A state-owned power utility moves coal through long covered conveyor galleries. Today people walk them to look for hot idlers, belt damage, smouldering coal and gas, close to moving belts and in thick dust. The utility is tendering for a rail-mounted inspection robot that patrols an overhead line and reports by radio.

The robot must see in daylight, darkness and heat, listen, and measure carbon monoxide, methane, oxygen, smoke, dust, temperature and humidity. It must know where it is on the line. Without power it must stay put on the steepest slope, yet a fitter must be able to push it home. A failed wheel must not drop it on anyone. It is washed with a hose. Site fitters service it with ordinary hand tools, and wearing parts must be replaceable.

The rail is part of the supply. A line is about 330 m long and hangs from existing steel arms.

The maker designs and assembles industrial machines. It can call on machining, sheet-metal, casting, forging, moulding, extrusion, printing, rubber and electronics suppliers.

| Need | Target or limit |
|---|---|
| Volume | 100 a year |
| Robot's mass | 12.5 kg at most |
| Length | 400 mm at most |
| Width swept, cameras turning | 300 mm at most |
| Depth below the rail's underside | 280 mm at most |
| Speed | 0.6 m/s |
| Line | slopes to 35°; level bends of R 800 mm; dips and crests of R 2000 mm |
| View | all round; from 20° above level to straight down |
| Patrol | 3 h per charge, 50 W on average, 25.2 V supply |
| Recharge | unattended, within 3 h |
| Environment | IP66, -30 to +60 °C |
| Gallery arms | every 2 m; two M8 holes 36 mm apart along the line |
| Price | robot under €20,000; rail with fittings under €60 a metre |

## Design

**What the line asks**

At the 12.5 kg limit the robot weighs 123 N. On 35° it pulls back with 123 × sin 35° = 70 N. I allow another 35 N for rolling and speeding up, an estimate to be tested, so the drive must give 105 N. The worst place is a crest on that slope, with dusty rail; I take friction there as 0.4.

**1. Gripping a dusty rail**

- Driven carrying wheels lose: 123 × cos 35° × 0.4 = 40 N of grip, against 70 N of weight.
- A rack would grip, but its cost repeats over 330 m and its teeth collect coal. The price per metre rules it out.
- I choose one sprung wheel that presses up on the rail's underside. The rail stays a plain aluminium I-section, 60 wide and 41 high. A wheel that grips by friction can slip, so an optical odometer and tags set in the rail give the position.

The 40 mm wheel sits on a swinging arm. Two springs of 113 N act 72.7 mm from the arm's pivot and the wheel 39.2 mm from it, so the wheel presses with 226 × 72.7 / 39.2 = 420 N. Traction also swings the arm. In the weaker direction the press falls to 16,440 N mm / (39.2 + 0.4 × 19.1) mm = 350 N, which grips with 140 N.

With bogies 204 mm apart, a crest of R 2000 asks the wheel to rise 102² / 4000 = 2.6 mm. The arm gives 4 mm up and 4.2 mm down. The springs relax there, and about 114 N of grip remains.

**2. Motor, gears and brake**

A 100 W motor at 3000 rpm gives 0.32 N m. Through a 10:1 gearhead that is 3.2 N m, or 159 N at the wheel before losses; I rate the drive at 120 N. At 300 rpm the wheel runs 0.63 m/s.

The gearmotor stays in the dry bay. Three equal steel gears in the closed, greased arm carry the torque to the wheel. The arm swings about the motor's axis, so the gears stay in mesh. The 0.35 N m brake holds 3.5 N m, or 175 N at the tyre. That loads the 8 mm wide teeth with 311 N, about 100 MPa at their roots.

A button in the side opens the brake only while it is held, so a dead robot can be pushed home and stops when the hand leaves it.

**3. Hanging on, round bends**

Two bogies each carry two wheels and four guide rollers. A bend of R 800 turns each by asin(102 / 800) = 7.3°, so each swivels on a pin in plain bushes. Wheel press and weight load each of the four wheels with (420 + 123) / 4 = 136 N, on two 688 bearings. The tyres are polyurethane rubber, cast on knurled and grooved hubs. Four steel lugs pass 4 mm over the flange and catch the robot if a wheel fails. With all 543 N on one lug's tip, its section through the screw holes bears 543 × 27.5 / 116 = 129 MPa, against a yield of about 205 MPa; the jolt of the drop is to be worked out and tested.

**4. Keeping the dirt out of the bay**

The rail runs through a trough of stock channel, 120 × 60 × 5. It is also the frame that carries bogies and drive. The drive wheel works in a well with a floor sloped at 15° to a 14 mm drain. A gutter carries the water past the turning cameras.

Side plates 8 mm thick, end plates 10 mm, a 14 mm floor and two top covers close the body. A folded sheet box would be lighter, but its edges cannot take M3 screws. Casting tools are hard to repay at 100 a year. Milled 6061 plate takes screws in its edges, and pockets leave skins of 2.5 mm to hold the mass down. Gaskets 1.5 mm thick lie in 1.2 mm grooves, with metal bearing on metal beside them.

Gas cells need air, so they sit in a milled chamber outside the sealed bay and pull out from the side.

**5. Two cameras within 280 mm**

Stacking two 76 mm pods would put the lowest point about 320 mm below the rail. I put one on each side of a slim neck: visible camera and infrared lamps in one, thermal camera in the other.

Both axes use single-start worms with lead angles near 4°. They lock themselves, so neither axis needs a brake.

| Axis | Available at the wheel | Needed, estimated |
|---|---|---|
| Pan, 50:1, 60°/s | 0.2 × 50 × 0.35 = 3.5 N m, rated 1.5, peak 3 | under 0.5 N m |
| Tilt, 30:1, 40°/s | 0.06 × 30 × 0.28 = 0.5 N m | 0.2 N m |

The pan spindle runs in two 6805 bearings; each pod turns on a 6802. An 18-way slip ring in the neck carries two network channels, power and the tilt motor. The leads run through the hollow spindle and tilt axle, so none hangs outside.

**6. Power and docking**

A 25.2 V, 7 Ah pack holds 176 Wh, or 3.5 h at 50 W. Two contact bars under one end take 3.5 A, which is 2 h plus the slower end of the charge. Releasing the power button or a controller fault drops the drive relay and closes the brake.

The magnet that trips the dock's switch sits on the end plate. On a wing under the floor it would hang in the camera's way: a tip 38 mm down and 128 mm out stands atan(49 / 128) = 21° above level from the tilt axis. The view must reach 20°, and there the tip would hide much of the picture's upper half.

**7. A rail that grows**

The arms set lengths of 2 m. Against the steel gallery a length changes by about 2000 × 45 × 11.5 × 10⁻⁶ = 1 mm each way from 15 °C. Each length is fixed at one hanger and slides in slots at the next, which allow 2 mm. Fish plates keep the joint in line. The drawing shows two shortened lengths with their joint. A groove with a ramp at one end lets the sprung wheel enter.

**Making it**

- Sawn and milled extrusion: rail, pod shells, trough.
- Milled 6061: body plates, covers, drive case, arm, yokes, brackets.
- Turned: pins, axles, spindle, neck, hubs, bronze trunnion.
- Hobbed: stainless spur gears, then hardened; bronze worm wheels.
- Laser-cut, folded where needed: hangers, strap, lugs, keepers, gaskets, windows.
- Nylon powder printing: the gutter, whose cup and sloped spout come in one piece without a tool.
- Bought: motors, bearings, seals, slip ring, battery, cameras, sensors, computer, radio and screws, in common sizes where they exist, so that the utility can tender for spares.

**Assembly and service**

1. Build wheels, bogies, swing arm and travel drive.
2. Fit bogies, drive and control board to the trough, then end plates and top covers.
3. Build the head and hang it from the floor; add pan drive, computer, driver and battery.
4. Fit the floor while both sides are open, and plug the leads.
5. Plug the display side last, on its slack loom, and close both sides.
6. Hang the rail, feed the robot on, and fit the end buffers.

The gas cells come out once one cover block is off. For a new drive tyre the robot comes off the rail. Then the sides, the top cover beside the gearmotor, well rim and gearmotor come off; an M16 bolt draws the trunnion, the swing pin is pulled, and the arm lifts out of the well. The arm is 55 mm wide and the gap between the top covers 48 mm; without that cover, which five screws hold, it is 79 mm.

**Check against the brief**

- Volume: 100 a year is two a week, by processes without costly tools. The suppliers' milling capacity has yet to be asked.
- Mass: 10 to 11 kg by estimate, without the clamp and explosion protection; to be confirmed by weighing.
- Length: met, 359 mm over antenna and air probe.
- Swept width: met. The pods sweep under 130 mm from the pan axis, and a bend shifts them 6.5 mm: 273 mm at most.
- Depth: met, 244 mm, and 246 mm on a crest.
- Speed: met by calculation, 0.63 m/s; on the slope to be tested.
- Slope: 114 N of grip on a crest against 105 N needed. The margin is thin, and wet coal slime may grip worse; to be tested. Below a friction of about 0.36 the wheel can't pass on those 105 N, so stronger springs must be worked out before release. Below a friction of 0.23 even the braked wheel slides, so standing without power on slime is missed until a spring-closed clamp on the rail holds the robot too; its grip there has to be tested. Power opens it, or a held lever that also opens the brake and replaces its button, whose 5 mm stroke is too short for a thumb to lift the clamp's springs.
- Bends, dips and crests: met by the robot, with 7.3° of swivel and 4 mm of wheel travel. The rail misses them until its bent lengths are drawn.
- View: met, all round and from 25° up to 90° down. At 20° up the line of sight is clear: toward the dock's end the charge shoe stands atan(73 / 143) = 27° above level, and the gutter's lip atan(61 / 120) = 27°; at the other end the antenna's tip stands lowest, at atan(78 / 163) = 26°. All three cut into the camera's picture when it looks up; how much is to be tested.
- Patrol and power: 3.5 h at 50 W with common cells when new; the average draw is to be tested. Below 150 / 176 = 85% of capacity, through age or frost, 3 h is missed: the pack must grow or be changed by then, and its heater's draw be counted.
- Recharge: missed until the dock is designed. The pack takes about 2 h plus the slow end; to be tested.
- IP66 and temperature: to be tested. The gas chamber is open to the air by intent. Common lithium cells may not be charged above 45 °C, so charging at +60 °C is missed until the pack has cells rated for the bay's heat there; they may hold less.
- Gallery arms: met, with two 9 mm holes 36 mm apart in each hanger and lengths of 2 m.
- Sensing and radio: cameras, lamps, microphone, air probe, Wi-Fi and sensors for the gases, smoke and dust are drawn. Ranges and accuracy must be settled with the utility, and access points planned for 330 m.
- Service: hand tools free the arm; whether they draw its axle from the pressed bearing at its circlip isn't shown. A puller must be chosen, or the whole arm made a spare.
- Price: not costed; both limits stay open until suppliers quote. Friction drive, plain sawn rail, stock channel and bought steppers serve it.

Weak spots: changing the drive tyre opens the body, and pushing a dead robot takes one hand on the button, or on the lever that replaces it. Nothing here is certified for explosive atmospheres, so the robot must stay out of classified zones. A gallery with coal dust and methane may well be one, so the robot must be built and certified for the zone that the utility names, at a cost in mass and price.

**Next**

The model that follows has none of these changes yet; all four hold up its release.

1. Get the zones from the utility and design to them.
2. Draw and try the clamp and its lever, and stronger springs.
3. Work out the bay's heat, choose cells and recheck the 3 h.
4. Design the dock, and draw the bent lengths of rail.

design.py (build123d, millimetres) builds the pieces and their assembly, and ends with product, the parts list, where each made piece names the folder of its shop programs. Its other words: bodies: what moves as one, the first standing still; joins: how the copies of a body hold; joints: a tree, each at 0 in the pose drawn; holds_by: the pair that keeps a setting, or hand, or load; stops: copies that meet at the end of a range; couples: gears, screws, belts and cables; followers: pushed along until they touch; springs: their two ends; cables: drawn only; order: each copy with the way it comes from, and how far; show: about six seconds of the product at work; stands: false if it is held, hung or bolted down; mounted: what a wall, door or bench holds; yearly: how many are made in a year; spec: the ratings, loads, sizes and flows of such a product; drives: what moves each axis; tools: tool points with their payload. Part 1 of 5:

FILE: design.py
"""Rail-mounted inspection robot: a battery carriage under an I-rail, with a two-pod pan-tilt head."""

import math
from functools import cache

from build123d import *


# Carriage frame: x along the rail (the antenna end at -x), the display side at -y, z = 0 under the floor.
RAIL_HEADING = 90
PAN_POSE, TILT_POSE = -40, 47
TILT_UP, TILT_DOWN = -25, 90

PITCH = {2.5: 0.45, 3: 0.5, 4: 0.7, 5: 0.8, 6: 1, 8: 1.25, 12: 1, 16: 2, 25: 1.5}
CLEARANCE = {2.5: 2.9, 3: 3.4, 4: 4.5, 5: 5.5, 6: 6.6}
COUNTERBORE = {2.5: 5, 3: 6, 4: 8}
GASKET, GASKET_GAP = 1, 0.8  # silicone sheet in the head, squeezed by a fifth
BODY_GASKET, GROOVE, LAND, GROOVE_ROOM = 1.5, 1.2, 1.2, 0.2  # floor and sides bear on a metal land round their gasket's groove
LEAD_IN, SEAL_OVERSIZE = 0.5, 0.2
RING_CORD, RING_GLAND, RING_GROOVE = 1.5, 1.2, 2  # radial O-rings, squeezed by a fifth in closed grooves
EASE, EASE_LENGTH = 0.5, 1.4  # lead-in of 20 degrees at each edge that such a ring passes
KEYWAYS = {2: (1.2, 1), 3: (1.8, 1.4)}  # DIN 6885: depth in shaft and hub
BEARINGS = {  # bore, inner ring, outside, width
    685: (5, 6.9, 11, 5), 688: (8, 10.6, 16, 5), 6802: (15, 17.9, 24, 5), 6805: (25, 28.8, 37, 7), 6900: (10, 13.9, 22, 6)}
SEAT = {size: outside / 2 - 0.005 for size, (_, _, outside, _) in BEARINGS.items()}  # radius of the pressed seat, N7

# Rail
# Each length is bolted fast at one hanger, and slides at the next and between the fish plates there: from -30 to +60 C that end moves 1.1 each way.
RAIL_LENGTH = 1240  # the line of 330 m in lengths of 2 m, drawn short with one joint
RAIL_WIDTH, RAIL_FLANGE, RAIL_WEB = 60, 4, 4
RAIL_UNDER, RAIL_TOP, RAIL_LIP, RAIL_LIP_WIDTH = 89, 129, 1, 7
TAG_X, TAG_L, TAG_W, TAG_T = -173, 26, 30, 2
HANGER_X, HANGER_LENGTH, HANGER_T, HANGER_TOP = -155, 60, 4, 165
HANGER_WEB_Y, HANGER_FOOT_Y, HANGER_ARM_Y, HANGER_BOLT_Y = 14, -20, -45, -10
HANGERS_X = (HANGER_X, (HANGER_LENGTH - RAIL_LENGTH) / 2, (RAIL_LENGTH - HANGER_LENGTH) / 2)  # one at each joint, and one at each end of the line
JOINT_X, JOINT_GAP, FISH_L, FISH_H, FISH_T, FISH_Z, FISH_HOLES = HANGER_X, 1.5, 100, 20, 5, 107, (-38, 14)
SLIDE, SLIDE_PLAY, FISH_SLEEVE, SLIDE_BUSH, SLIDE_FLANGE, SLIDE_FLANGE_T = 2, 0.2, 10, 8, 14, 1  # the slots let it slide so far each way
ENTRY_W, ENTRY_DEPTH, ENTRY_LENGTH, ENTRY_RAMP = 22, 2, 110, 40  # groove for the drive wheel at the end where the robot is fed on
TREAD_DROP, TREAD_RAMP, TREAD_RAMP_Y = 3, 24, 14  # lead-in for the carrying wheels there
STOP_X, STOP_T, STOP_WIDTH, STOP_FOOT, STOP_DROP = 564, 5, 45, 35, 35  # buffer stops at the rail's ends
BUFFER_D, BUFFER_LENGTH, BUFFER_STUD, BUFFER_Z = 20, 20, 15, 66  # 700 N when struck at full speed

# Body
LENGTH, WIDTH, HEIGHT = 300, 190, 157
WALL_FOOT, WALL_HEAD = 14, 131
SIDE_T, END_T, SKIN = 8, 10, 2.5
HALF_L, HALF_W = LENGTH / 2, WIDTH / 2
IN_L, IN_W = HALF_L - END_T, HALF_W - SIDE_T
FLOOR_BEVEL, ROOF_BEVEL, BEVEL_ANGLE = 7, 16, 30
FLOOR_BEVEL_RISE = FLOOR_BEVEL / math.tan(math.radians(BEVEL_ANGLE))
ROOF_BEVEL_DROP = ROOF_BEVEL * math.tan(math.radians(BEVEL_ANGLE))
RIB_TOP, BAY_L, BAY_W = 9, 141, 85  # the floor's ribs and rim
FLOOR_POCKETS = [  # x0, x1, y0, y1
    (-BAY_L, -64, -43, 43), (-BAY_L, -64, -BAY_W, -57), (-BAY_L, -64, 57, BAY_W), (-57, -11, -BAY_W, -22), (-56, 46, 48, BAY_W),
    (8, 64, -BAY_W, -30), (70, 106, -62, -28), (45, 106, -22, 10), (70, 106, -22, 40), (70, 84, 30, 56), (54, 84, 46, BAY_W), (90, BAY_L, 46, 70), (92, 138, -36, 4), (112, BAY_L, 21, 40)]
SCREW_PITCH, END_SCREW_X, FLOOR_SCREW_Y, CORNER_SCREW_Y = 43, 145, 91, 72
SIDE_SCREW_Z, ROOF_SCREW_Z = (25, 62, 100, 124), 152.5
MOUTH_HALF, MOUTH_TOP, COVER_GAP_HALF = 44, 135, 24  # in bends the covers swing over the hangers' feet
TROUGH_HALF, TROUGH_STOCK, TROUGH_T, TROUGH_UNDER = 60, 60, 5, 72  # stock channel 120 x 60 x 5, its ends and wall tops milled
DECK, TROUGH_WALL_Y = TROUGH_UNDER + TROUGH_T, TROUGH_HALF - TROUGH_T / 2
COVER_ROOF, COVER_SLAB, COVER_SEAT, COVER_SCREW_X = 155, 148.5, 146, (-90, 0, 90)
WINDOW_X, WINDOW_Z, WINDOW_L, WINDOW_H, WINDOW_CORNER, PANE_T, WINDOW_LEDGE = -9, 117, 180, 62, 6, 2, 5
TAPE_T, PANE_GAP = 1, 1
BLOCK_X, BLOCK_Z, BLOCK_W, BLOCK_H, BLOCK_T, BLOCK_CORNER, BLOCK_SUNK = 128, 114, 36, 80, 10, 6, 4
PORT_UP, PORT_DOWN, PORT_D, SPEAKER_PORT_D, PORT_LIP = 19, -17, 20, 27, 1.5
PORT_SEAT = 1  # speaker and microphone are bonded into seats in the side plate, and their block is only a cover
BUTTON_X, BUTTON_Z, BUTTON_HOLE = -114, 36, 19
RADIO_X, RADIO_Z, RADIO_HOLES, RADIO_SIZE = -9, 40, 30, (50, 14, 42)
HOOD_Y, HOOD_Z, HOOD_W, HOOD_H, HOOD_T = -62.5, 100, 35, 20, 12
LIDAR_W, LIDAR_H, LIDAR_T, LIDAR_RISE, LIDAR_EYES, LIDAR_EYE_D = 20, 10, 10, 2.5, 12, 6
SIGNAL_Y, SIGNAL_Z, SIGNAL_W, SIGNAL_H = 69, 79.5, 30, 7
BUSH_D, BUSH_FREE = 5.5, 6.3  # the leads' sealing bushes, fitted and free
SERVICE_Y, SERVICE_Z, SERVICE_W, SERVICE_H = -65, 29, 4, 13
SOCKETS, SOCKET_HOLE = [(-76, 47), (75, 40)], 6.5  # SMA bulkhead sockets: y, z
ANTENNA_REACH, ANTENNA_LENGTH, ANTENNA_DROOP = 27, 75, 47
VENT_Z = 44  # breather in the rear plate
PROBE_Y, PROBE_LENGTH = -74, 28  # the air's temperature and humidity are read on a plastic stem outside the rear plate
RELEASE_X, RELEASE_Z, RELEASE_HOLE, RELEASE_REACH, RELEASE_STROKE = -118, 77, 16, 17, 5  # the brake is open only while this button in the plain side is held
LEVER_T, LEVER_BORE, LEVER_SWING = 3, 34, 12  # the brake's own hand release
LUG_T, LUG_TIP_Y, LUG_Z, LUG_H, LUG_SCREW_Y = 2, 22, 108, 22, 49.5  # catch lugs, 4 over the tread
HANDLE_X, HANDLE_HALF, HANDLE_DROP, HANDLE_REACH, HANDLE_ROD = -137, 52, 12, 38, 6
SHOE_X, SHOE_Y, SHOE_L, SHOE_W, SHOE_T = 129, -16, 42, 68, 14
SHOE_EDGE, RAMP_RISE, RAMP_ANGLE = 2, 4, 30  # the robot backs onto the dock, whose pins ride down the ramp at the outer end
RAMP_RUN = RAMP_RISE / math.tan(math.radians(RAMP_ANGLE))
CONTACT_X, CONTACT_L, CONTACT_W, CONTACT_T, CONTACT_SPACING, CONTACT_HOLES = -3, 30, 10, 2, 24, 20
TARGET_Y, TARGET_Z, TARGET_HOLES, TARGET_SIZE = 67, 88, 20, (28, 9, 8)  # the dock's magnet, on the rear plate and so out of the camera's view

# Bought units inside the body
BATTERY_X, BATTERY_SIZE = 103.5, (70, 135, 42)  # fourteen 18650 cells with their board, heater and wrap
BATTERY_SEAT, BATTERY_ROOM, BATTERY_CORNER = 8, 0.3, 5  # it lies in a seat in the floor's ribs
BATTERY_TOP = BATTERY_SEAT + BATTERY_SIZE[2]
STRAP_X, STRAP_W, STRAP_T, STRAP_FOOT, PAD_T, PAD_GAP = 100, 36, 1.5, 13, 2, 1.4
COMPUTER_X, COMPUTER_SIZE, EAR_T = -101, (68, 80, 23), 3
COMPUTER_TOP = SKIN + 1 + COMPUTER_SIZE[2]
NETWORK_X, NETWORK_Y, NETWORK_SOCKET = -70, (-9, -21), (5, 9, 2)  # two ports of its switch, JST GH 4-way, for camera and thermal core
DRIVER_X, DRIVER_Y, DRIVER_SIZE = -5, 66, (96, 32, 20)
BOARD_X, BOARD_Z, BOARD_L, BOARD_W, BOARD_T, BOARD_LIFT, BOARD_RIM = -20, 104, 180, 56, 1.6, 6, 5
CHAMBER = (90, 138.5, 81.5, 147.5)  # x0, x1, z0, z1
CHAMBER_DEPTH, CHAMBER_BACK_T, CHAMBER_SUNK, AIR_WAY = 23.5, 3, 3.5, (95, 115.4, 90, 138)
CELL_X, CELL_Z, CELL_D, CELL_H, CELL_HOLE, CELL_SOCKET_T = 123.5, (97, 131), 20, 16.6, 23, 2.5  # 4-series gas cells
FAN, FAN_T, DUST_AT, WEEP_W, WEEP_T = 20, 8, (104, 100), 4, 1
ODOMETER_AT, READER_AT = (-74, -17), (-76, 0)
SIDE_CONNECTOR_AT, SIDE_CONNECTOR, MOTOR_CONNECTOR_Z, MOTOR_CONNECTOR = (48, 55), (36, 14, 24), 29, (28, 14, 16)

# Bogies
BOGIE_X, YOKE_UNDER, YOKE_TOP, ARM_IN, ARM_OUT, ARM_W = 102, 78.5, 86, 33, 41, 20
WHEEL_D, WHEEL_W, WHEEL_HUB_D, WHEEL_IN = 28, 14, 22, 16
TYRE_EDGE, TYRE_KEY, TYRE_KEY_DEPTH = 0.5, 3, 1  # all tyres are cast on knurled, grooved and primed rims
WHEEL_Z = RAIL_UNDER + RAIL_FLANGE + WHEEL_D / 2 - 0.2  # its 130 N flatten the tyre by 7%
ROLLER_D, ROLLER_W, ROLLER_X, ROLLER_PLAY = 16, 5, 21, 0.4
ROLLER_Y, ROLLER_Z = (RAIL_WIDTH + ROLLER_D) / 2 + ROLLER_PLAY, RAIL_UNDER - RAIL_LIP
PIVOT_SPIGOT, PIVOT_FLANGE, PIVOT_FLANGE_T, PIVOT_BOLTS, PIVOT_LOW, PIVOT_END = 23, 38, 8, 32, 62, 56
BUSH_FLANGE, BUSH_LENGTH, BUSH_PLAY = 1, 6, 0.2  # flanged plain bushes
BUSH_WALL, BUSH_PRESS, BUSH_RUNNING = 1, 0.08, 0.06  # the press closes their bores by as much, to E10
PIVOT_D, PIVOT_HEAD_D, PIVOT_HEAD_T, PIVOT_SLOT = 12, 19, 3.4, 1.2
PIVOT_TOP, PIVOT_FOOT = YOKE_UNDER - BUSH_PLAY - BUSH_FLANGE, PIVOT_LOW - BUSH_FLANGE - PIVOT_HEAD_T

# Travel drive
# The arm is a closed, greased gear case that swings about the motor's axis; its three equal gears carry the brake's 3.5 N m at 100 MPa in the roots.
# The springs press the wheel up with 420 N, which flattens its tyre by 8%. Traction swings the arm too, so on dusty rail (friction 0.4) the tyre holds 140 N one way
# and 210 N the other; the brake holds 175 N, against 60 N of weight on a slope of 35 degrees. The wheel gives 4.2 down and 4 up between fixed stops: the line's dips
# and crests, R 2000 or more, ask 2.6, and on a crest the tyre still holds 114 N. The wheel never leaves the rail: a dead robot is pushed home with its brake held open.
DRIVE_D, DRIVE_W, DRIVE_HUB_D, DRIVE_SHAFT = 40, 20, 28, 10
DRIVE_Z = RAIL_UNDER - DRIVE_D / 2
GEAR_MODULE, GEAR_TEETH, GEAR_FACE, GEAR_BOSS, GEAR_ROOM, GEAR_SLOPES = 1.25, 18, 8, 0.4, 26.5, (12, 40)
GEAR_CENTRES = GEAR_MODULE * GEAR_TEETH
IDLER_X, IDLER_Z = GEAR_CENTRES * math.cos(math.radians(GEAR_SLOPES[0])), DRIVE_Z - GEAR_CENTRES * math.sin(math.radians(GEAR_SLOPES[0]))
MOTOR_X, MOTOR_Z = IDLER_X + GEAR_CENTRES * math.cos(math.radians(GEAR_SLOPES[1])), IDLER_Z - GEAR_CENTRES * math.sin(math.radians(GEAR_SLOPES[1]))
IDLER_PIN, IDLER_PIN_FOOT, IDLER_PIN_LENGTH, IDLER_BORE = 8, 13.5, 18, 12  # needle bearing HK 0808 on a hardened dowel
ARM_R, ARM_END, ARM_TOP, TOE_X, ARM_DOWN, ARM_UP = 15.5, -45, 80, -52, 6, 6
ARM_NEAR, FORK_HALF, GEAR_WALL, ARM_FAR, LID_T, LID_SCREWS = -19.3, 11, 20, 29, 6.5, 24
GEAR_Y, LID_FAR = (GEAR_WALL + ARM_FAR) / 2, ARM_FAR + LID_T
NEAR_BEARING, FAR_BEARING, SEAL_BORE, SLEEVE_D = -18, GEAR_WALL - BEARINGS[6900][3], 19, 13
TRUNNION_D, TRUNNION_COLLAR, TRUNNION_HEAD, TRUNNION_HEAD_T, TRUNNION_THREAD, TRUNNION_THREAD_DEPTH = 22, 25, 30, 4.5, 16, 5
TRUNNION_RINGS, SWING_PIN, SWING_PIN_LENGTH = (31.8, 38.5), 8, 20  # the grooves of O-rings 19 x 1.5 and 27 x 1.5 start there
WELL_NEAR, WELL_FAR = ARM_NEAR - BUSH_FLANGE - BUSH_PLAY, LID_FAR + 0.5
CASE_X0, CASE_X1, CASE_NEAR, CASE_FAR, CASE_END_T, CASE_FLOOR_T = -63, 66, -26, 42, 6, 2.5
WELL_X0, WELL_X1 = CASE_X0 + CASE_END_T, CASE_X1 - CASE_END_T
CASE_SCREW_X = (-45, 7.5, 60)  # clear of the drive axle's end and of the trunnion's sealing bore
WELL_CORNER, WELL_SLOPE, SLOPE_X, LEDGE_Z, FOOT_X, CASE_FOOT = 6.2, 15, -25.5, 52.5, 42, 20  # the springs' seats run out onto the slope at SLOPE_X
RIM, RIM_OPENING, RIM_T = (-65, 68), (-47, 57), 3  # x0, x1
DRAIN_AT, PIPE_D, PIPE_BORE, PIPE_SUNK, PIPE_HOLE = (52.5, 28), 16, 14, 3, 19
GUTTER_HEADING, GUTTER_SLOPE, GUTTER_LENGTH = 48, 12, 82  # its lip lies 138 from the pan axis, and the pods sweep 129
GUTTER_CUP, GUTTER_DROP, GUTTER_W, GUTTER_WALL, GUTTER_FLANGE, GUTTER_TAPER, GUTTER_SCREWS = 26, 7, 20, 1.5, 25, 18, 35
SPRING_X, SPRING_Y, SPRING_FOOT, SPRING_HEAD = -33.5, (-8, 12), 46, 78
SPRING_OD, SPRING_WIRE, SPRING_COILS, SPRING_FREE = 17, 1.9, 8.5, 57  # 113 N each
GEARHEAD, GEARHEAD_LENGTH, GEARHEAD_BOLTS, GEARHEAD_SUNK, GEARHEAD_PILOT_T = 42, 48, 28, 3.5, 1.4
BRAKE_Y = CASE_FAR + GEARHEAD_LENGTH / 2

# Pan
PAN_FLANGE_D, PAN_FLANGE_T, PAN_BOLTS, OCTAGON, OCTAGON_CORNER, PAN_DEPTH = 92, 6, 81, 70, 13, 25
PAN_SPIGOT, PAN_LOW_BEARING, PAN_SEAL_LAND, SPINDLE_BORE, SPINDLE_NOSE = 46, -18, 28, 14, 22
PAN_SPACER_Z = (PAN_LOW_BEARING + BEARINGS[6805][3], RIB_TOP - BEARINGS[6805][3])
SPINDLE_FLANGE_D, SPINDLE_FLANGE_TOP, SPINDLE_FOOT = 45, -26, -32
NECK_D, NECK_BORE, PILLAR_D, PILLAR_AT, PILLAR_LENGTH = 28, 16, 6, 13, 40
NECK_SUNK = 2.5
NECK_TOP, NECK_FOOT = SPINDLE_FOOT + NECK_SUNK - GASKET_GAP, SPINDLE_FOOT - PILLAR_LENGTH + GASKET_GAP  # the pillars set the squeeze of its two gaskets
STAY_W, STAY_LEG_Y, STAY_FOOT_Y, STAY_Z, STAY_HOLE, STAY_SLOT, GROMMET_BORE = 16, -31, -61, 30, 8, 3, 6  # stay of the slip ring's leads
PAN_TEETH, TILT_TEETH = 50, 30  # on single-start worms, which lock themselves
PAN_MODULE, PAN_WORM_D, PAN_WORM_Z, PAN_FACE, PAN_HUB_FOOT = 1, 16, 25, 6, 16.5
PAN_CENTRES, PAN_MOTOR_Y, PAN_STEADY_Y = (PAN_MODULE * PAN_TEETH + PAN_WORM_D) / 2, -32, 18
PAN_MOTOR, PAN_MOTOR_HOLES, PAN_MOTOR_LENGTH = 42.3, 31, 40  # NEMA 17
PAN_KEY_WAY, PAN_WORM_ROOM, PAN_BASE_TOP, PAN_POST_TOP = 13.2, 14, 16, 34  # levels of the pan bracket
MOTOR_PILOT, MOTOR_SHAFT, BACKLASH = 22, 5, 0.1
MOTOR_PLATE, PILOT_HOLE = 3, 22.5  # each stepper is centred by its worm before its screws are tightened
POST_HALF, POST_LIP, POST_HOLE, WORM_TAIL = 11.5, 1, 9.5, 11  # the post round each worm's thrust bearing
KEEPER_T, KEEPER_W, KEEPER_SCREWS = 1.5, 14, 17

# Head frame: origin on the tilt axis, x along it, the pods looking toward -y.
TILT_DROP, BARREL_D, BARREL_HALF = 87, 44, 22
NECK_SEAT = TILT_DROP + SPINDLE_FOOT - PILLAR_LENGTH
AXLE_D, AXLE_BORE, AXLE_NOSE, AXLE_SHORT_END = 15, 9, 14, -38
AXLE_SLOT, LEAD_WAY, WASHER_D, WASHER_T = (18, 8), 14, 30, 0.4  # the leads' plugs pass barrel, slot and bore one by one
BARREL_RINGS = 19.5  # O-rings 15 x 1.5 in the barrel's bore, so far each side of its middle
WAIST_D, WAIST_HALF, AXLE_FLAT, FLAT_RUN_OUT = 14.2, 9.5, 29, 10  # the slot lies in a waist and the flat runs out on a radius, so that no edge cuts a ring
HUB_D, HUB_GAP, HUB_FLAT, HUB_SPIGOT, HUB_BEARING_X, HUB_SCREWS = 48, 0.5, 22, 28, 30, (7, 17)
POD_X, POD, POD_CORNER, POD_FRONT, POD_REAR, POD_WALL, POD_RIM = 72, 76, 7, -56, 36, 2.5, 1.2
POD_INNER, POD_FILL, POD_SCREWS = POD_X - POD / 2, 14.5, 61
FACE_SUNK, FACE_T, BACK_T, BACK_EDGE = 4, 5, 3, 1.8
SEAM_Y, SEAM_W, SEAM_DEPTH = -47, 0.6, 0.3  # the seam behind each pod's front is cut as a groove
FACE_CORD, FACE_GLAND, FACE_REBATE = 1.5, 1.15, 2  # O-ring between each face's rebate and its shell's milled rim
FACE_FRONT, FACE_BACK = POD_FRONT + FACE_SUNK, POD_FRONT + FACE_SUNK + FACE_T
BEZEL_D, LENS_D, LAMP_D, LAMP_X, LAMP_Z, GLASS_T = 46, 38, 14, 28, 14.5, 2
THERMAL_X, THERMAL_D, CORE_HOLES, CORE_BOSS = -17, 14, 29, 5
POD_VENT_HOLE, CAMERA_VENT_Z = 2.2, -30
LAMP_BOARD, LAMP_BOARD_HOLE, LAMP_BOSS = (68, 44), 34, 3
COLLIMATOR_D, COLLIMATOR_H, LIGHT_SEAL_BORE, LIGHT_SEAL_T = 10, 5.8, 27, 2
CAMERA_SIZE, CAMERA_FRONT = (42, 66, 46), -36
BRIDGE_FRONT, BRIDGE_T, BRIDGE_H, BRIDGE_LEG, BRIDGE_SLOT_X, BRIDGE_SLOT = -42, 4, 23, 23, 21, (3, 13)
TILT_MODULE, TILT_WORM_D, TILT_FACE, TILT_WORM_X, TILT_HUB = 0.8, 11, 5, -3, 7
TILT_CENTRES, TILT_MOTOR_Z, TILT_STEADY_Z = (TILT_MODULE * TILT_TEETH + TILT_WORM_D) / 2, -15, 11
TILT_MOTOR, TILT_MOTOR_HOLES, TILT_MOTOR_LENGTH = 35.2, 26, 20  # NEMA 14
WEB_T, WEB_HALF, TILT_ARM = 6, 20.3, 8
TILT_SWITCH = 33  # degrees round the pod; it meets its magnet at the lower end of the range, so homing always runs down

UP, DOWN, NEAR, FAR, FORE, AFT = (0, 0, 1), (0, 0, -1), (0, -1, 0), (0, 1, 0), (-1, 0, 0), (1, 0, 0)
BOTH, CUT = (-1, 1), Mode.SUBTRACT
HANGING, STANDING = (Align.CENTER, Align.CENTER, Align.MAX), (Align.CENTER, Align.CENTER, Align.MIN)
HALF_TURN = Rot(0, 0, 180)


# ---------------------------------------------------------------- sketch planes and features

def level(z):
    return Plane.XY.offset(z)


def side(y):
    """Sketch in x and z; it extrudes toward -y."""
    return Plane.XZ.offset(-y)


def cross(x):
    """Sketch in y and z; it extrudes toward +x."""
    return Plane.YZ.offset(x)


def span(u0, u1, v0, v1, r=0, mode=Mode.ADD):
    """A rectangle by its limits."""
    with Locations(((u0 + u1) / 2, (v0 + v1) / 2)):
        if r:
            RectangleRounded(abs(u1 - u0), abs(v1 - v0), r, mode=mode)
        else:
            Rectangle(abs(u1 - u0), abs(v1 - v0), mode=mode)


def octagon(w, h, corner, r=0, inset=0, mode=Mode.ADD):
    """A rectangle with cut corners, moved in by inset all round."""
    u, v, c = w / 2 - inset, h / 2 - inset, corner - inset * (2 - math.sqrt(2))
    face = Face(Wire.make_polygon([(u - c, -v), (u, c - v), (u, v - c), (u - c, v), (c - u, v), (-u, v - c), (-u, c - v), (c - u, -v)]))
    add(face.fillet_2d(r, face.vertices()) if r else face, mode=mode)


def turned(*profile):
    """Revolves (radius, z) points about z; a third number chamfers that corner."""
    points = []
    for k, (r, z, *size) in enumerate(profile):
        here = Vector(r, z)
        beside = [Vector(*profile[j % len(profile)][:2]) for j in (k - 1, k + 1)]
        points += [here + (other - here).normalized() * size[0] for other in beside] if size else [here]
    with BuildSketch(Plane.XZ) as section:
        Polygon(*points, align=None)
    revolve(section.sketch, Axis.Z)


def ring(inner, outer, z0, z1):
    turned((inner / 2, z0), (outer / 2, z0), (outer / 2, z1), (inner / 2, z1))


def groove(r, z, width=RING_GROOVE, depth=RING_GLAND):
    """Its four corners in a turned profile, from z upward; in a bore the depth is negative."""
    return [(r, z), (r - depth, z), (r - depth, z + width), (r, z + width)]


def seats(points, way):
    """Places whose z points out of the work, the way that a screw's head faces."""
    return [Plane(origin=point, z_dir=way).location for point in points]


def grid(du, dv):
    return [(a * du / 2, b * dv / 2) for a in BOTH for b in BOTH]


def drilled(at, d, depth, below=0, mode=CUT):
    with Locations(*[seat * Pos(0, 0, -below) for seat in at]):
        Cylinder(d / 2, depth, align=HANGING, mode=mode)


def coned(at, d, below=0):
    """A 90 degree countersink or lead-in, d across at the face."""
    with Locations(*[seat * Pos(0, 0, -below) for seat in at]):
        Cone(0, d / 2, d / 2, align=HANGING, mode=CUT)


def eased(at, d):
    """The lead-in of a bore that takes an O-ring."""
    with Locations(*at):
        Cone(d / 2, d / 2 + EASE, EASE_LENGTH, align=HANGING, mode=CUT)


def tapped(at, d, depth, below=0, through=False):
    drilled(at, d, depth, below)
    if not through:
        drilled(at, d - PITCH[d], depth + 2 * PITCH[d], below)


def countersunk(at, d, depth):
    drilled(at, CLEARANCE[d], depth)
    coned(at, 2.24 * d)


def counterbored(at, d, depth, above):
    drilled(at, CLEARANCE[d], depth)
    drilled(at, COUNTERBORE[d], above, -above)


def key_outline(width, length):
    """A parallel key from above, its length along z."""
    SlotOverall(length, width, rotation=90)


def key_seat(at, width, length):
    """at lies on the shaft's surface, x pointing out of it."""
    with BuildSketch(at * Plane.YZ.location) as seat:
        key_outline(width, length)
    extrude(seat.sketch, -KEYWAYS[width][0], mode=CUT)


def keyway(bore, width):
    """Broached right through a hub, toward +x."""
    Box(bore / 2 + KEYWAYS[width][1], width, 100, align=(Align.MIN, Align.CENTER, Align.CENTER), mode=CUT)


def moved(place, at):
    return [place * seat for seat in at]


def twice(at):
    """A pattern and its copy half a turn round."""
    return at + moved(HALF_TURN, at)


# ---------------------------------------------------------------- screw patterns

floor_screws = seats([(k * SCREW_PITCH, -FLOOR_SCREW_Y, RIB_TOP) for k in range(-3, 4)], DOWN)
corner_screws = seats([(-END_SCREW_X, s * CORNER_SCREW_Y, 0) for s in BOTH], DOWN)
edge_screws = seats([(s * END_SCREW_X, -HALF_W, z) for s in BOTH for z in SIDE_SCREW_Z], NEAR)
roof_screws = seats([(k * SCREW_PITCH, -HALF_W, ROOF_SCREW_Z) for k in range(-2, 3)], NEAR)
trough_screws = seats([(-HALF_L, s * y, z) for s in BOTH for y, z in ((49, DECK - TROUGH_T / 2), (TROUGH_WALL_Y, 119))], FORE)
cover_wall_screws = seats([(x, -TROUGH_WALL_Y, COVER_SEAT) for x in COVER_SCREW_X], UP)
cover_end_screws = seats([(s * END_SCREW_X, -CORNER_SCREW_Y, COVER_SEAT) for s in BOTH], UP)
block_places = [Pos(s * BLOCK_X, -HALF_W, BLOCK_Z) for s in BOTH]
block_screws = seats([(s * 11, BLOCK_SUNK - BLOCK_T, z) for s in BOTH for z in (-34, 0, 34)], NEAR)
ports = seats([(0, 0, PORT_UP), (0, 0, PORT_DOWN)], FAR)
hood_place = Pos(-HALF_L, HOOD_Y, HOOD_Z)
hood_screws = seats([(4 - HOOD_T, s * 13.5, -6) for s in BOTH], FORE)
lidar_lead = moved(hood_place, seats([(0, -4, LIDAR_RISE)], FORE))
lug_places = [Plane((-IN_L, s * LUG_SCREW_Y, LUG_Z), x_dir=(0, -s, 0), z_dir=AFT).location for s in BOTH]
lug_screws = seats([(0, s * 6, LUG_T) for s in BOTH], UP)
earth_screw = seats([(-HALF_L, -80, 76)], FORE)
socket_seats = seats([(-HALF_L, y, z) for y, z in SOCKETS], FORE)
vent_seat = seats([(-HALF_L, 0, VENT_Z)], FORE)
probe_seat = seats([(-HALF_L, PROBE_Y, VENT_Z)], FORE)
release_seat = seats([(-RELEASE_X, -HALF_W, RELEASE_Z)], NEAR)
button_seat = seats([(BUTTON_X, -HALF_W, BUTTON_Z)], NEAR)
radio_screws = seats([(RADIO_X + u, -HALF_W, RADIO_Z + v) for u, v in grid(RADIO_HOLES, RADIO_HOLES)], NEAR)
display_screws = seats([(WINDOW_X + u, 2 - IN_W, WINDOW_Z + v) for u, v in grid(WINDOW_L + 8, 40)], FAR)
chamber_screws = seats([(x, CHAMBER_DEPTH - IN_W - CHAMBER_SUNK, z) for x in (CHAMBER[0] + 4, CHAMBER[1] - 4) for z in (CHAMBER[2] + 4, CHAMBER[3] - 4)], FAR)
chamber_leads = seats([(CHAMBER[0], -71, z) for z in (DUST_AT[1], CELL_Z[1])], FORE)
cell_holes = seats([(CELL_X, -HALF_W, z) for z in CELL_Z], NEAR)
handle_screws = seats([(HANDLE_X, s * HANDLE_HALF, RIB_TOP) for s in BOTH], UP)
shoe_place = Pos(SHOE_X, SHOE_Y, 0)
shoe_screws = seats([(u, v, 3 - SHOE_T) for u, v in grid(SHOE_L / 2, SHOE_W - 12)], DOWN)
contact_places = [Plane((CONTACT_X, s * CONTACT_SPACING / 2, CONTACT_T - SHOE_T), x_dir=AFT, z_dir=DOWN).location for s in BOTH]
contact_screws = seats([(s * CONTACT_HOLES / 2, 0, CONTACT_T) for s in BOTH], UP)
charge_leads = [shoe_place * place * Pos(0, 0, CONTACT_T - SHOE_T) for place in contact_places]
target_screws = seats([(-HALF_L - TARGET_SIZE[2], TARGET_Y + s * TARGET_HOLES / 2, TARGET_Z) for s in BOTH], FORE)
strap_half = BATTERY_SIZE[1] / 2 + BATTERY_ROOM
strap_screws = seats([(STRAP_X + u, v, RIB_TOP + STRAP_T) for u, v in grid(16, 2 * strap_half + 18)], UP)
computer_screws = seats([(COMPUTER_X + u, v, RIB_TOP + EAR_T) for u, v in grid(40, COMPUTER_SIZE[1] + 16)], UP)
driver_screws = seats([(DRIVER_X + u, DRIVER_Y + v, RIB_TOP + EAR_T) for u, v in grid(DRIVER_SIZE[0] + 14, 20)], UP)
board_place = Plane((BOARD_X, TROUGH_HALF + BOARD_LIFT, BOARD_Z), x_dir=FORE, z_dir=FAR).location
board_holes = [(u * (BOARD_L / 2 - BOARD_RIM), v * (BOARD_W / 2 - BOARD_RIM)) for u in (-1, 0, 1) for v in BOTH]
board_screws = moved(board_place, seats([(u, v, BOARD_T) for u, v in board_holes], UP))
deck_sensors = seats([(*ODOMETER_AT, DECK), (*READER_AT, DECK)], UP)
pipe_seat = seats([(*DRAIN_AT, CASE_FOOT)], DOWN)
gutter_place = Pos(*DRAIN_AT) * Rot(0, 0, GUTTER_HEADING)
gutter_screws = seats([(0, s * GUTTER_SCREWS / 2, -EAR_T) for s in BOTH], DOWN)
bogie_places = [Pos(s * BOGIE_X, 0, 0) for s in BOTH]
pivot_screws = [Rot(0, 0, 45 + 90 * k) * Pos(PIVOT_BOLTS / 2, 0, DECK) for k in range(4)]
wheel_places = [Plane((0, s * WHEEL_IN, WHEEL_Z), x_dir=AFT, z_dir=(0, s, 0)).location for s in BOTH]
roller_screws = seats([(u, v, ROLLER_Z + ROLLER_W) for u, v in grid(2 * ROLLER_X, 2 * ROLLER_Y)], UP)
case_screws = seats([(x, y, DECK) for x in CASE_SCREW_X for y in ((CASE_NEAR + WELL_NEAR) / 2, (CASE_FAR + WELL_FAR) / 2)], UP)
rim_screws = seats([(x, (WELL_NEAR + WELL_FAR) / 2 + s * 14, DECK + RIM_T) for x in ((CASE_X0 + WELL_X0) / 2, (CASE_X1 + WELL_X1) / 2) for s in BOTH], UP)
gear_centres = [(0, DRIVE_Z), (IDLER_X, IDLER_Z), (MOTOR_X, MOTOR_Z)]
drive_axis, idler_axis, motor_axis = [Plane((x, 0, z), x_dir=AFT, z_dir=FAR).location for x, z in gear_centres]
lid_screws = [axis * Rot(0, 0, slope) * Pos(GEAR_CENTRES / 2, s * LID_SCREWS / 2, LID_FAR) for axis, slope in zip((drive_axis, idler_axis), GEAR_SLOPES) for s in BOTH]
gearhead_screws = [Pos(u, v, CASE_FAR + GEARHEAD_LENGTH - GEARHEAD_SUNK) for u, v in grid(GEARHEAD_BOLTS, GEARHEAD_BOLTS)]
spring_seats = seats([(SPRING_X, y, SPRING_FOOT) for y in SPRING_Y], UP)
pan_screws = [Rot(0, 0, 90 * k) * seats([(PAN_BOLTS / 2, 0, -PAN_FLANGE_T)], DOWN)[0] for k in range(4)]
pan_worm_axis = Plane((-PAN_CENTRES, 0, PAN_WORM_Z), x_dir=AFT, z_dir=FAR).location
pan_motor_screws = [Pos(u, v, PAN_MOTOR_Y + MOTOR_PLATE) for u, v in grid(PAN_MOTOR_HOLES, PAN_MOTOR_HOLES)]
pan_bracket_screws = seats([(x, y, PAN_BASE_TOP) for x, y in ((-57, -8), (-57, 8), (-PAN_CENTRES, 34))], UP)
keeper_screws = [Pos(s * KEEPER_SCREWS / 2, 0, KEEPER_T) for s in BOTH]
stay_screws = seats([(0, STAY_FOOT_Y + y, RIB_TOP + STRAP_T) for y in (5, 13)], UP)
pan_home_screw = [Rot(0, 0, 45) * Pos(32, 0, RIB_TOP + EAR_T)]
neck_screws = seats([(u, v, SPINDLE_FLANGE_TOP - 3.2) for u, v in grid(2 * PILLAR_AT, 2 * PILLAR_AT)], UP)
axle_set_screws = seats([(s * 12, 0, 0.5 - AXLE_D / 2 - 10) for s in BOTH], DOWN)
hub_places = [Plane((0, 0, 0), x_dir=NEAR, z_dir=(s, 0, 0)).location for s in BOTH]
hub_screws = seats([(u, v, POD_INNER - 8) for u, v in grid(2 * HUB_SCREWS[0], 2 * HUB_SCREWS[1])], DOWN)
bridge_screws = seats([(-BRIDGE_FRONT, s * 5, (BRIDGE_LEG + POD_INNER) / 2) for s in BOTH], AFT)
face_screws = seats([(u, FACE_FRONT, v) for u, v in grid(POD_SCREWS, POD_SCREWS)], NEAR)
back_screws = seats([(u, POD_REAR + GASKET_GAP + BACK_T, v) for u, v in grid(POD_SCREWS, POD_SCREWS)], FAR)
pod_hub_screws = seats([(-POD / 2, u, v) for u, v in grid(2 * HUB_SCREWS[0], 2 * HUB_SCREWS[1])], FORE)
lamp_seats = seats([(u, FACE_FRONT, v) for u, v in grid(2 * LAMP_X, 2 * LAMP_Z)], NEAR)
lamp_board_screws = seats([(s * LAMP_X, FACE_BACK + LAMP_BOSS + BOARD_T, 0) for s in BOTH], FAR)
core_screws = seats([(THERMAL_X, FACE_BACK + CORE_BOSS + 2, s * CORE_HOLES / 2) for s in BOTH], FAR)
camera_screws = seats([(-CAMERA_SIZE[0] / 2 - 6, y, s * 16) for y in (-22, 17) for s in BOTH], FORE)
tilt_worm_axis = Plane((TILT_WORM_X, TILT_CENTRES, 0), x_dir=NEAR, z_dir=UP).location
pan_steady, tilt_steady = pan_worm_axis * Pos(0, 0, PAN_STEADY_Y), tilt_worm_axis * Pos(0, 0, TILT_STEADY_Z) * Rot(0, 0, 90)
tilt_motor_screws = [Pos(u, v, TILT_MOTOR_Z + MOTOR_PLATE) for u, v in grid(TILT_MOTOR_HOLES, TILT_MOTOR_HOLES)]
hanger_screws = seats([(HANGER_X + s * 18, HANGER_BOLT_Y, RAIL_TOP + HANGER_T) for s in BOTH], UP)
hanger_places = [Pos(x - HANGER_X, 0, 0) for x in HANGERS_X]
sliding_bolts, fixed_bolts = [[hanger_places[k] * seat for k in hangers] for seat, hangers in zip(hanger_screws, ((0, 2), (0, 1)))]
hanger_bolts = fixed_bolts + sliding_bolts
fish_places = moved(Pos(JOINT_X, 0, FISH_Z), twice([side(-(RAIL_WEB + SLIDE_PLAY) / 2).location]))
fish_screws = [Pos(u, 0, FISH_T) for u in FISH_HOLES]
fish_bolts = [place * seat for place in fish_places for seat in fish_screws]
stop_screws = seats([(STOP_X + 22, s * 14.5, RAIL_UNDER - STOP_T) for s in BOTH], DOWN)
tag_seat = seats([(TAG_X, 0, RAIL_UNDER)], DOWN)

# Tapped holes in edges: screws, thread, its depth, and how far under the heads it starts
side_edge_taps = (floor_screws, 3, 8, WALL_FOOT - RIB_TOP)
roof_taps = (roof_screws, 3, 9, SIDE_T)
trough_end_taps = (twice(trough_screws), 2.5, 7, END_T)
end_plate_edge_taps = [(corner_screws, 4, 7.5, WALL_FOOT), ([seat for seat in twice(edge_screws) if seat.position.X < 0], 3, 9, SIDE_T),
                       ([seat for seat in twice(cover_end_screws) if seat.position.X < 0], 2.5, 7, COVER_SEAT - WALL_HEAD)]


# ---------------------------------------------------------------- rail

MAIN_RAIL, END_RAIL = (JOINT_X + JOINT_GAP / 2, RAIL_LENGTH / 2), (-RAIL_LENGTH / 2, JOINT_X - JOINT_GAP / 2)
tag_tap = (tag_seat, 3, 3.8, TAG_T)


def rail_holes(x0, x1):
    """Screws, diameter, depth and how far under their heads the holes start, for the length between those places."""
    patterns = ((hanger_bolts, CLEARANCE[5], RAIL_FLANGE, HANGER_T), (twice(stop_screws), CLEARANCE[5], RAIL_FLANGE, STOP_T),
                ([seat for seat in fish_bolts if seat.position.X > JOINT_X], FISH_SLEEVE, RAIL_WEB, FISH_T + SLIDE_PLAY / 2))
    return [(here, *sizes) for screws, *sizes in patterns if (here := [seat for seat in screws if x0 < seat.position.X < x1])]


def rail_length(x0, x1):
    half, tread, edge = RAIL_WIDTH / 2, RAIL_UNDER + RAIL_FLANGE, RAIL_UNDER - RAIL_LIP
    with BuildPart() as rail:
        with BuildSketch(cross(x0)):
            span(-half, half, edge, RAIL_TOP, 0.5)
            span(RAIL_LIP_WIDTH - half, half - RAIL_LIP_WIDTH, edge - 1, RAIL_UNDER, mode=CUT)
            for s in BOTH:
                span(s * RAIL_WEB / 2, s * RAIL_WIDTH, tread, RAIL_TOP - RAIL_FLANGE, 3, mode=CUT)
        extrude(amount=x1 - x0)
        for holes in rail_holes(x0, x1):
            drilled(*holes)
    return rail.part


entry_line = [(MAIN_RAIL[1] - back, RAIL_UNDER + depth) for back, depth in ((0, ENTRY_DEPTH), (ENTRY_LENGTH, ENTRY_DEPTH), (ENTRY_LENGTH + ENTRY_RAMP, 0))]


@cache
def make_rail():
    """The robot is fed on at its end: the drive wheel runs in the groove until both bogies are on, and a push of 50 N then loads its springs up the ramp."""
    end, tread = MAIN_RAIL[1], RAIL_UNDER + RAIL_FLANGE
    with BuildPart() as rail:
        add(rail_length(*MAIN_RAIL))
        with BuildSketch(side(0)):
            Polygon((end, RAIL_UNDER), *entry_line, align=None)
        extrude(amount=ENTRY_W / 2, both=True, mode=CUT)
        with BuildSketch(side(-TREAD_RAMP_Y), side(RAIL_WIDTH / 2)):
            Polygon((end - TREAD_RAMP, tread), (end, tread - TREAD_DROP), (end, tread), align=None)
        extrude(amount=RAIL_WIDTH / 2 - TREAD_RAMP_Y, mode=CUT)
    return rail.part


@cache
def make_end_rail():
    with BuildPart() as rail:
        add(rail_length(*END_RAIL))
        with BuildSketch(*tag_seat):
            RectangleRounded(TAG_L + 0.4, TAG_W + 0.4, 4.2)
        extrude(amount=-TAG_T, mode=CUT)
        tapped(*tag_tap)
        with BuildSketch(*[seat for seat in fish_bolts if seat.position.X < JOINT_X]):
            SlotCenterToCenter(2 * SLIDE, FISH_SLEEVE)
        extrude(amount=-2 * FISH_T, mode=CUT)
    return rail.part


fish_taps = ([Pos(-u, 0, FISH_T) for u in FISH_HOLES], 5, FISH_T)


@cache
def make_fish_plate():
    """A pair, screwed tight on four sleeves, guides the webs of two lengths in line; each takes the other's screws."""
    with BuildPart() as plate:
        with BuildSketch():
            RectangleRounded(FISH_L, FISH_H, 3)
        extrude(amount=FISH_T)
        countersunk(fish_screws, 5, FISH_T)
        tapped(*fish_taps, through=True)
    return plate.part


@cache
def make_fish_sleeve():
    """Longer than the web is thick; its fit in hole and slot keeps the treads flush."""
    with BuildPart() as sleeve:
        ring(5.1, FISH_SLEEVE - 0.1, 0, RAIL_WEB + SLIDE_PLAY)
    return sleeve.part

@cache
def make_slide_bush():
    """Bolted tight on the rail, which hangs by its flange in the hanger's slot."""
    r, foot = SLIDE_BUSH / 2 - 0.15, -HANGER_T - SLIDE_PLAY
    with BuildPart() as bush:
        turned((2.55, foot), (r, foot, 0.3), (r, 0), (SLIDE_FLANGE / 2, 0), (SLIDE_FLANGE / 2, SLIDE_FLANGE_T), (2.55, SLIDE_FLANGE_T))
    return bush.part


def folded(points, t):
    """The section of a sheet t thick along its middle line, bent on an inner radius of t."""
    with BuildLine() as middle:
        FilletPolyline(*points, radius=1.5 * t)
    trace(middle.line, t)


hanger_foot, hanger_arm, hanger_web = RAIL_TOP + HANGER_T / 2, HANGER_TOP - HANGER_T / 2, HANGER_WEB_Y - HANGER_T / 2
hanger_line = [(HANGER_FOOT_Y, hanger_foot), (hanger_web, hanger_foot), (hanger_web, hanger_arm), (HANGER_ARM_Y, hanger_arm)]


@cache
def make_hanger():
    with BuildPart() as hanger:
        with BuildSketch(cross(HANGER_X)):
            folded(hanger_line, HANGER_T)
        extrude(amount=HANGER_LENGTH / 2, both=True)
        with BuildSketch(hanger_screws[0]):
            SlotCenterToCenter(2 * SLIDE, SLIDE_BUSH)
        extrude(amount=-HANGER_T, mode=CUT)
        drilled(hanger_screws[1:], CLEARANCE[5], HANGER_T)
        drilled(hanger_screws, 9, HANGER_T, RAIL_TOP + HANGER_T - HANGER_TOP)  # M8 bolts to the gallery's arm
    return hanger.part


stop_top, stop_leg = RAIL_UNDER - STOP_T / 2, STOP_X + STOP_T / 2
stop_line = [(STOP_X + STOP_FOOT, stop_top), (stop_leg, stop_top), (stop_leg, RAIL_UNDER - STOP_DROP)]


@cache
def make_stop_bracket():
    with BuildPart() as bracket:
        with BuildSketch(side(0)):
            folded(stop_line, STOP_T)
        extrude(amount=STOP_WIDTH / 2, both=True)
        drilled(stop_screws, CLEARANCE[5], STOP_T)
        drilled(seats([(STOP_X, 0, BUFFER_Z)], FORE), CLEARANCE[6], STOP_T)
    return bracket.part


# ---------------------------------------------------------------- body

@cache
def make_floor():
    with BuildPart() as floor:
        with BuildSketch(cross(0)):
            half = [(HALF_W - FLOOR_BEVEL, 0), (HALF_W, FLOOR_BEVEL_RISE), (HALF_W, WALL_FOOT)]
            Polygon(*half, *[(-y, z) for y, z in reversed(half)], align=None)
        extrude(amount=HALF_L, both=True)
        with BuildSketch(level(RIB_TOP)):
            span(-BAY_L, BAY_L, -BAY_W, BAY_W, 4.5)
        extrude(amount=WALL_FOOT, mode=CUT)
        with BuildSketch(level(WALL_FOOT)):
            RectangleRounded(LENGTH - 2 * LAND, WIDTH - 2 * LAND, 4.5)
        extrude(amount=-GROOVE, mode=CUT)
        with BuildSketch(level(SKIN)):
            for pocket in FLOOR_POCKETS:
                span(*pocket, 4.5)
            with Locations(DRAIN_AT):
                Circle(PIPE_HOLE / 2 + 2.5)
        extrude(amount=RIB_TOP, mode=CUT)
        with BuildSketch(level(BATTERY_SEAT)):
            with Locations((BATTERY_X, 0)):
                RectangleRounded(BATTERY_SIZE[0] + 2 * BATTERY_ROOM, 2 * strap_half, BATTERY_CORNER)
        extrude(amount=RIB_TOP, mode=CUT)
        centre = seats([(0, 0, 0)], DOWN)
        drilled(centre, PAN_SPIGOT, RIB_TOP)
        with Locations(*centre):
            Cone(PAN_SPIGOT / 2, PAN_SPIGOT / 2 + 1, 1, align=HANGING, mode=CUT)
        counterbored(twice(floor_screws), 3, WALL_FOOT, RIB_TOP)
        drilled(twice(corner_screws), CLEARANCE[4], WALL_FOOT)
        drilled(handle_screws, CLEARANCE[4], RIB_TOP)
        tapped(pan_screws, 4, 5.2, PAN_FLANGE_T)
        for pattern, grip in ((strap_screws + stay_screws, STRAP_T), (computer_screws + driver_screws + pan_home_screw, EAR_T), (pan_bracket_screws, PAN_BASE_TOP - RIB_TOP),
                              (moved(shoe_place, shoe_screws), SHOE_T - 3), (moved(gutter_place, gutter_screws), EAR_T)):
            tapped(pattern, 3, 5.8, grip)
        drilled(charge_leads, BUSH_D, SKIN)
        drilled(pipe_seat, PIPE_HOLE, SKIN, -CASE_FOOT)
    return floor.part


@cache
def make_floor_gasket():
    with BuildPart() as gasket:
        with BuildSketch():
            RectangleRounded(LENGTH - 2 * (LAND + GROOVE_ROOM), WIDTH - 2 * (LAND + GROOVE_ROOM), 4.3)
            span(-IN_L, IN_L, -BAY_W, BAY_W, 4.5, mode=CUT)
            for pattern, d in ((floor_screws, 3), (corner_screws, 4)):
                with Locations(*[(seat.position.X, seat.position.Y) for seat in twice(pattern)]):
                    Circle(CLEARANCE[d] / 2, mode=CUT)
        extrude(amount=BODY_GASKET)
    return gasket.part


def roof_outline(foot, inset=0, r=0):
    """The body from the side, from foot up to its sloped roof, moved in by inset."""
    down, inward = [inset * math.tan(math.radians(bend / 2)) for bend in (90 - BEVEL_ANGLE, BEVEL_ANGLE)]
    half = [(HALF_L - inset, foot), (HALF_L - inset, HEIGHT - ROOF_BEVEL_DROP - down), (HALF_L - ROOF_BEVEL - inward, HEIGHT - inset)]
    face = Face(Wire.make_polygon([*half, *[(-x, z) for x, z in reversed(half)]]))
    add(face.fillet_2d(r, face.vertices().sort_by(Axis.Y)[2:]) if r else face)


def side_plate(pockets):
    with BuildPart() as plate:
        with BuildSketch(side(-IN_W)):
            roof_outline(WALL_FOOT)
        extrude(amount=SIDE_T)
        with BuildSketch(side(-IN_W)):
            for pocket in pockets:
                span(*pocket, 6.5)
        extrude(amount=SIDE_T - SKIN, mode=CUT)
        with BuildSketch(side(-IN_W)):
            roof_outline(WALL_FOOT, LAND, 3.2)
            span(1.5 - IN_L, IN_L - 1.5, 0, COVER_SLAB - 1, 6.5, mode=CUT)
        extrude(amount=GROOVE, mode=CUT)
        countersunk(edge_screws + roof_screws, 3, SIDE_T)
        tapped(*side_edge_taps)
    return plate.part


@cache
def make_plain_side():
    with BuildPart() as plate:
        add(side_plate([(-137, -3, 26, 146), (3, 137, 26, 146)]))
        drilled(release_seat, RELEASE_HOLE + 0.2, SKIN)
    return plate.part


@cache
def make_display_side():
    with BuildPart() as plate:
        add(side_plate([(-98, -36, 26, 80), (-42, 24, 64, 80), (18, 88, 26, 80), (95, 135, 26, 74), (-137, -90, 52, 70)]))
        for inset, depth, r in ((0, PANE_T + TAPE_T, 3.2), (WINDOW_LEDGE, SIDE_T, 4.2)):
            with BuildSketch(side(-HALF_W)):
                with Locations((WINDOW_X, WINDOW_Z)):
                    octagon(WINDOW_L, WINDOW_H, WINDOW_CORNER + inset / 2, r, inset)
            extrude(amount=-depth, mode=CUT)
        tapped([place * seat for place in block_places for seat in block_screws], 2.5, 4.8, BLOCK_T - BLOCK_SUNK)
        drilled(moved(block_places[0], ports), BUSH_D, SIDE_T, -SIDE_T)  # leads of speaker and microphone
        for seat, d in zip(moved(block_places[0], ports), (SPEAKER_PORT_D, PORT_D)):
            drilled([seat], d + 2.1, PORT_SEAT, -PORT_SEAT)
        drilled(cell_holes, CELL_HOLE, SIDE_T)
        drilled(button_seat, BUTTON_HOLE + 0.2, SIDE_T)
        countersunk(radio_screws, 2.5, SIDE_T)
        tapped(display_screws, 2.5, 4.8, 2)
        tapped(chamber_screws, 2.5, 5.8, CHAMBER_DEPTH - CHAMBER_SUNK)
    return plate.part


@cache
def make_display_window():
    with BuildPart() as pane:
        with BuildSketch():
            octagon(WINDOW_L, WINDOW_H, WINDOW_CORNER, 3, PANE_GAP)
        extrude(amount=PANE_T)
    return pane.part


@cache
def make_window_tape():
    with BuildPart() as tape:
        with BuildSketch():
            octagon(WINDOW_L, WINDOW_H, WINDOW_CORNER, 3, PANE_GAP)
            octagon(WINDOW_L, WINDOW_H, WINDOW_CORNER + WINDOW_LEDGE / 2, 4.2, WINDOW_LEDGE, mode=CUT)
        extrude(amount=TAPE_T)
    return tape.part


def end_plate():
    with BuildPart() as plate:
        with BuildSketch(cross(-HALF_L)):
            span(-IN_W, IN_W, WALL_FOOT, WALL_HEAD)
            span(-MOUTH_HALF, MOUTH_HALF, DECK, HEIGHT, 4.5, mode=CUT)
        extrude(amount=END_T)
        with BuildSketch(cross(-IN_L)):
            span(-74, 74, 26, 68, 4.5)
            span(-84, 84, 32, 55, 4.5)
        extrude(amount=SKIN - END_T, mode=CUT)
        countersunk(trough_screws, 2.5, END_T)
        for pattern in end_plate_edge_taps:
            tapped(*pattern)
        tapped([place * seat for place in lug_places for seat in lug_screws], 3, 7, LUG_T)
        tapped(moved(hood_place, hood_screws), 2.5, 5, HOOD_T - 4)
        drilled(lidar_lead, BUSH_D, END_T)
    return plate.part


@cache
def make_front_plate():
    with BuildPart() as plate:
        add(end_plate())
        with BuildSketch(cross(-HALF_L)):
            with Locations((SIGNAL_Y, SIGNAL_Z)):
                RectangleRounded(SIGNAL_W, SIGNAL_H, 1.6)
        extrude(amount=PANE_T, mode=CUT)
        with BuildSketch(cross(-HALF_L)):
            with Locations((SIGNAL_Y + 2, SIGNAL_Z)):
                SlotOverall(16, 4.4)
            with Locations((SERVICE_Y, SERVICE_Z)):
                SlotOverall(SERVICE_H + 0.4, SERVICE_W + 0.4, rotation=90)
        extrude(amount=END_T, mode=CUT)
        drilled(socket_seats, SOCKET_HOLE, SKIN)
        countersunk(earth_screw, 3, END_T)
    return plate.part


@cache
def make_rear_plate():
    with BuildPart() as plate:
        add(end_plate())
        drilled(vent_seat + probe_seat, 12.2, SKIN)
        tapped(target_screws, 3, 5, TARGET_SIZE[2])
    return plate.part


@cache
def make_signal_window():
    with BuildPart() as pane:
        with BuildSketch():
            RectangleRounded(SIGNAL_W - 0.4, SIGNAL_H - 0.4, 1.5)
        extrude(amount=PANE_T)
    return pane.part


@cache
def make_trough():
    """The main frame: it carries bogies and drive, and keeps the rail's dirt out of the bay."""
    with BuildPart() as trough:
        with BuildSketch(cross(0)):
            span(-TROUGH_HALF, TROUGH_HALF, TROUGH_UNDER, WALL_HEAD)
            span(TROUGH_T - TROUGH_HALF, TROUGH_HALF - TROUGH_T, DECK, HEIGHT, mode=CUT)
        extrude(amount=IN_L, both=True)
        with BuildSketch(level(TROUGH_UNDER)):
            span(WELL_X0, WELL_X1, WELL_NEAR, WELL_FAR, WELL_CORNER)
        extrude(amount=TROUGH_T, mode=CUT)
        drilled(moved(Pos(0, 0, DECK), bogie_places), PIVOT_SPIGOT, TROUGH_T)
        countersunk(case_screws + [place * seat for place in bogie_places for seat in pivot_screws], 3, TROUGH_T)
        drilled(rim_screws, CLEARANCE[3], TROUGH_T, RIM_T)
        tapped(deck_sensors, 12, TROUGH_T, through=True)
        tapped(*trough_end_taps)
        tapped(twice(cover_wall_screws), 2.5, 7, COVER_SEAT - WALL_HEAD)
        tapped(board_screws, 3, TROUGH_T, BOARD_LIFT + BOARD_T, through=True)
    return trough.part
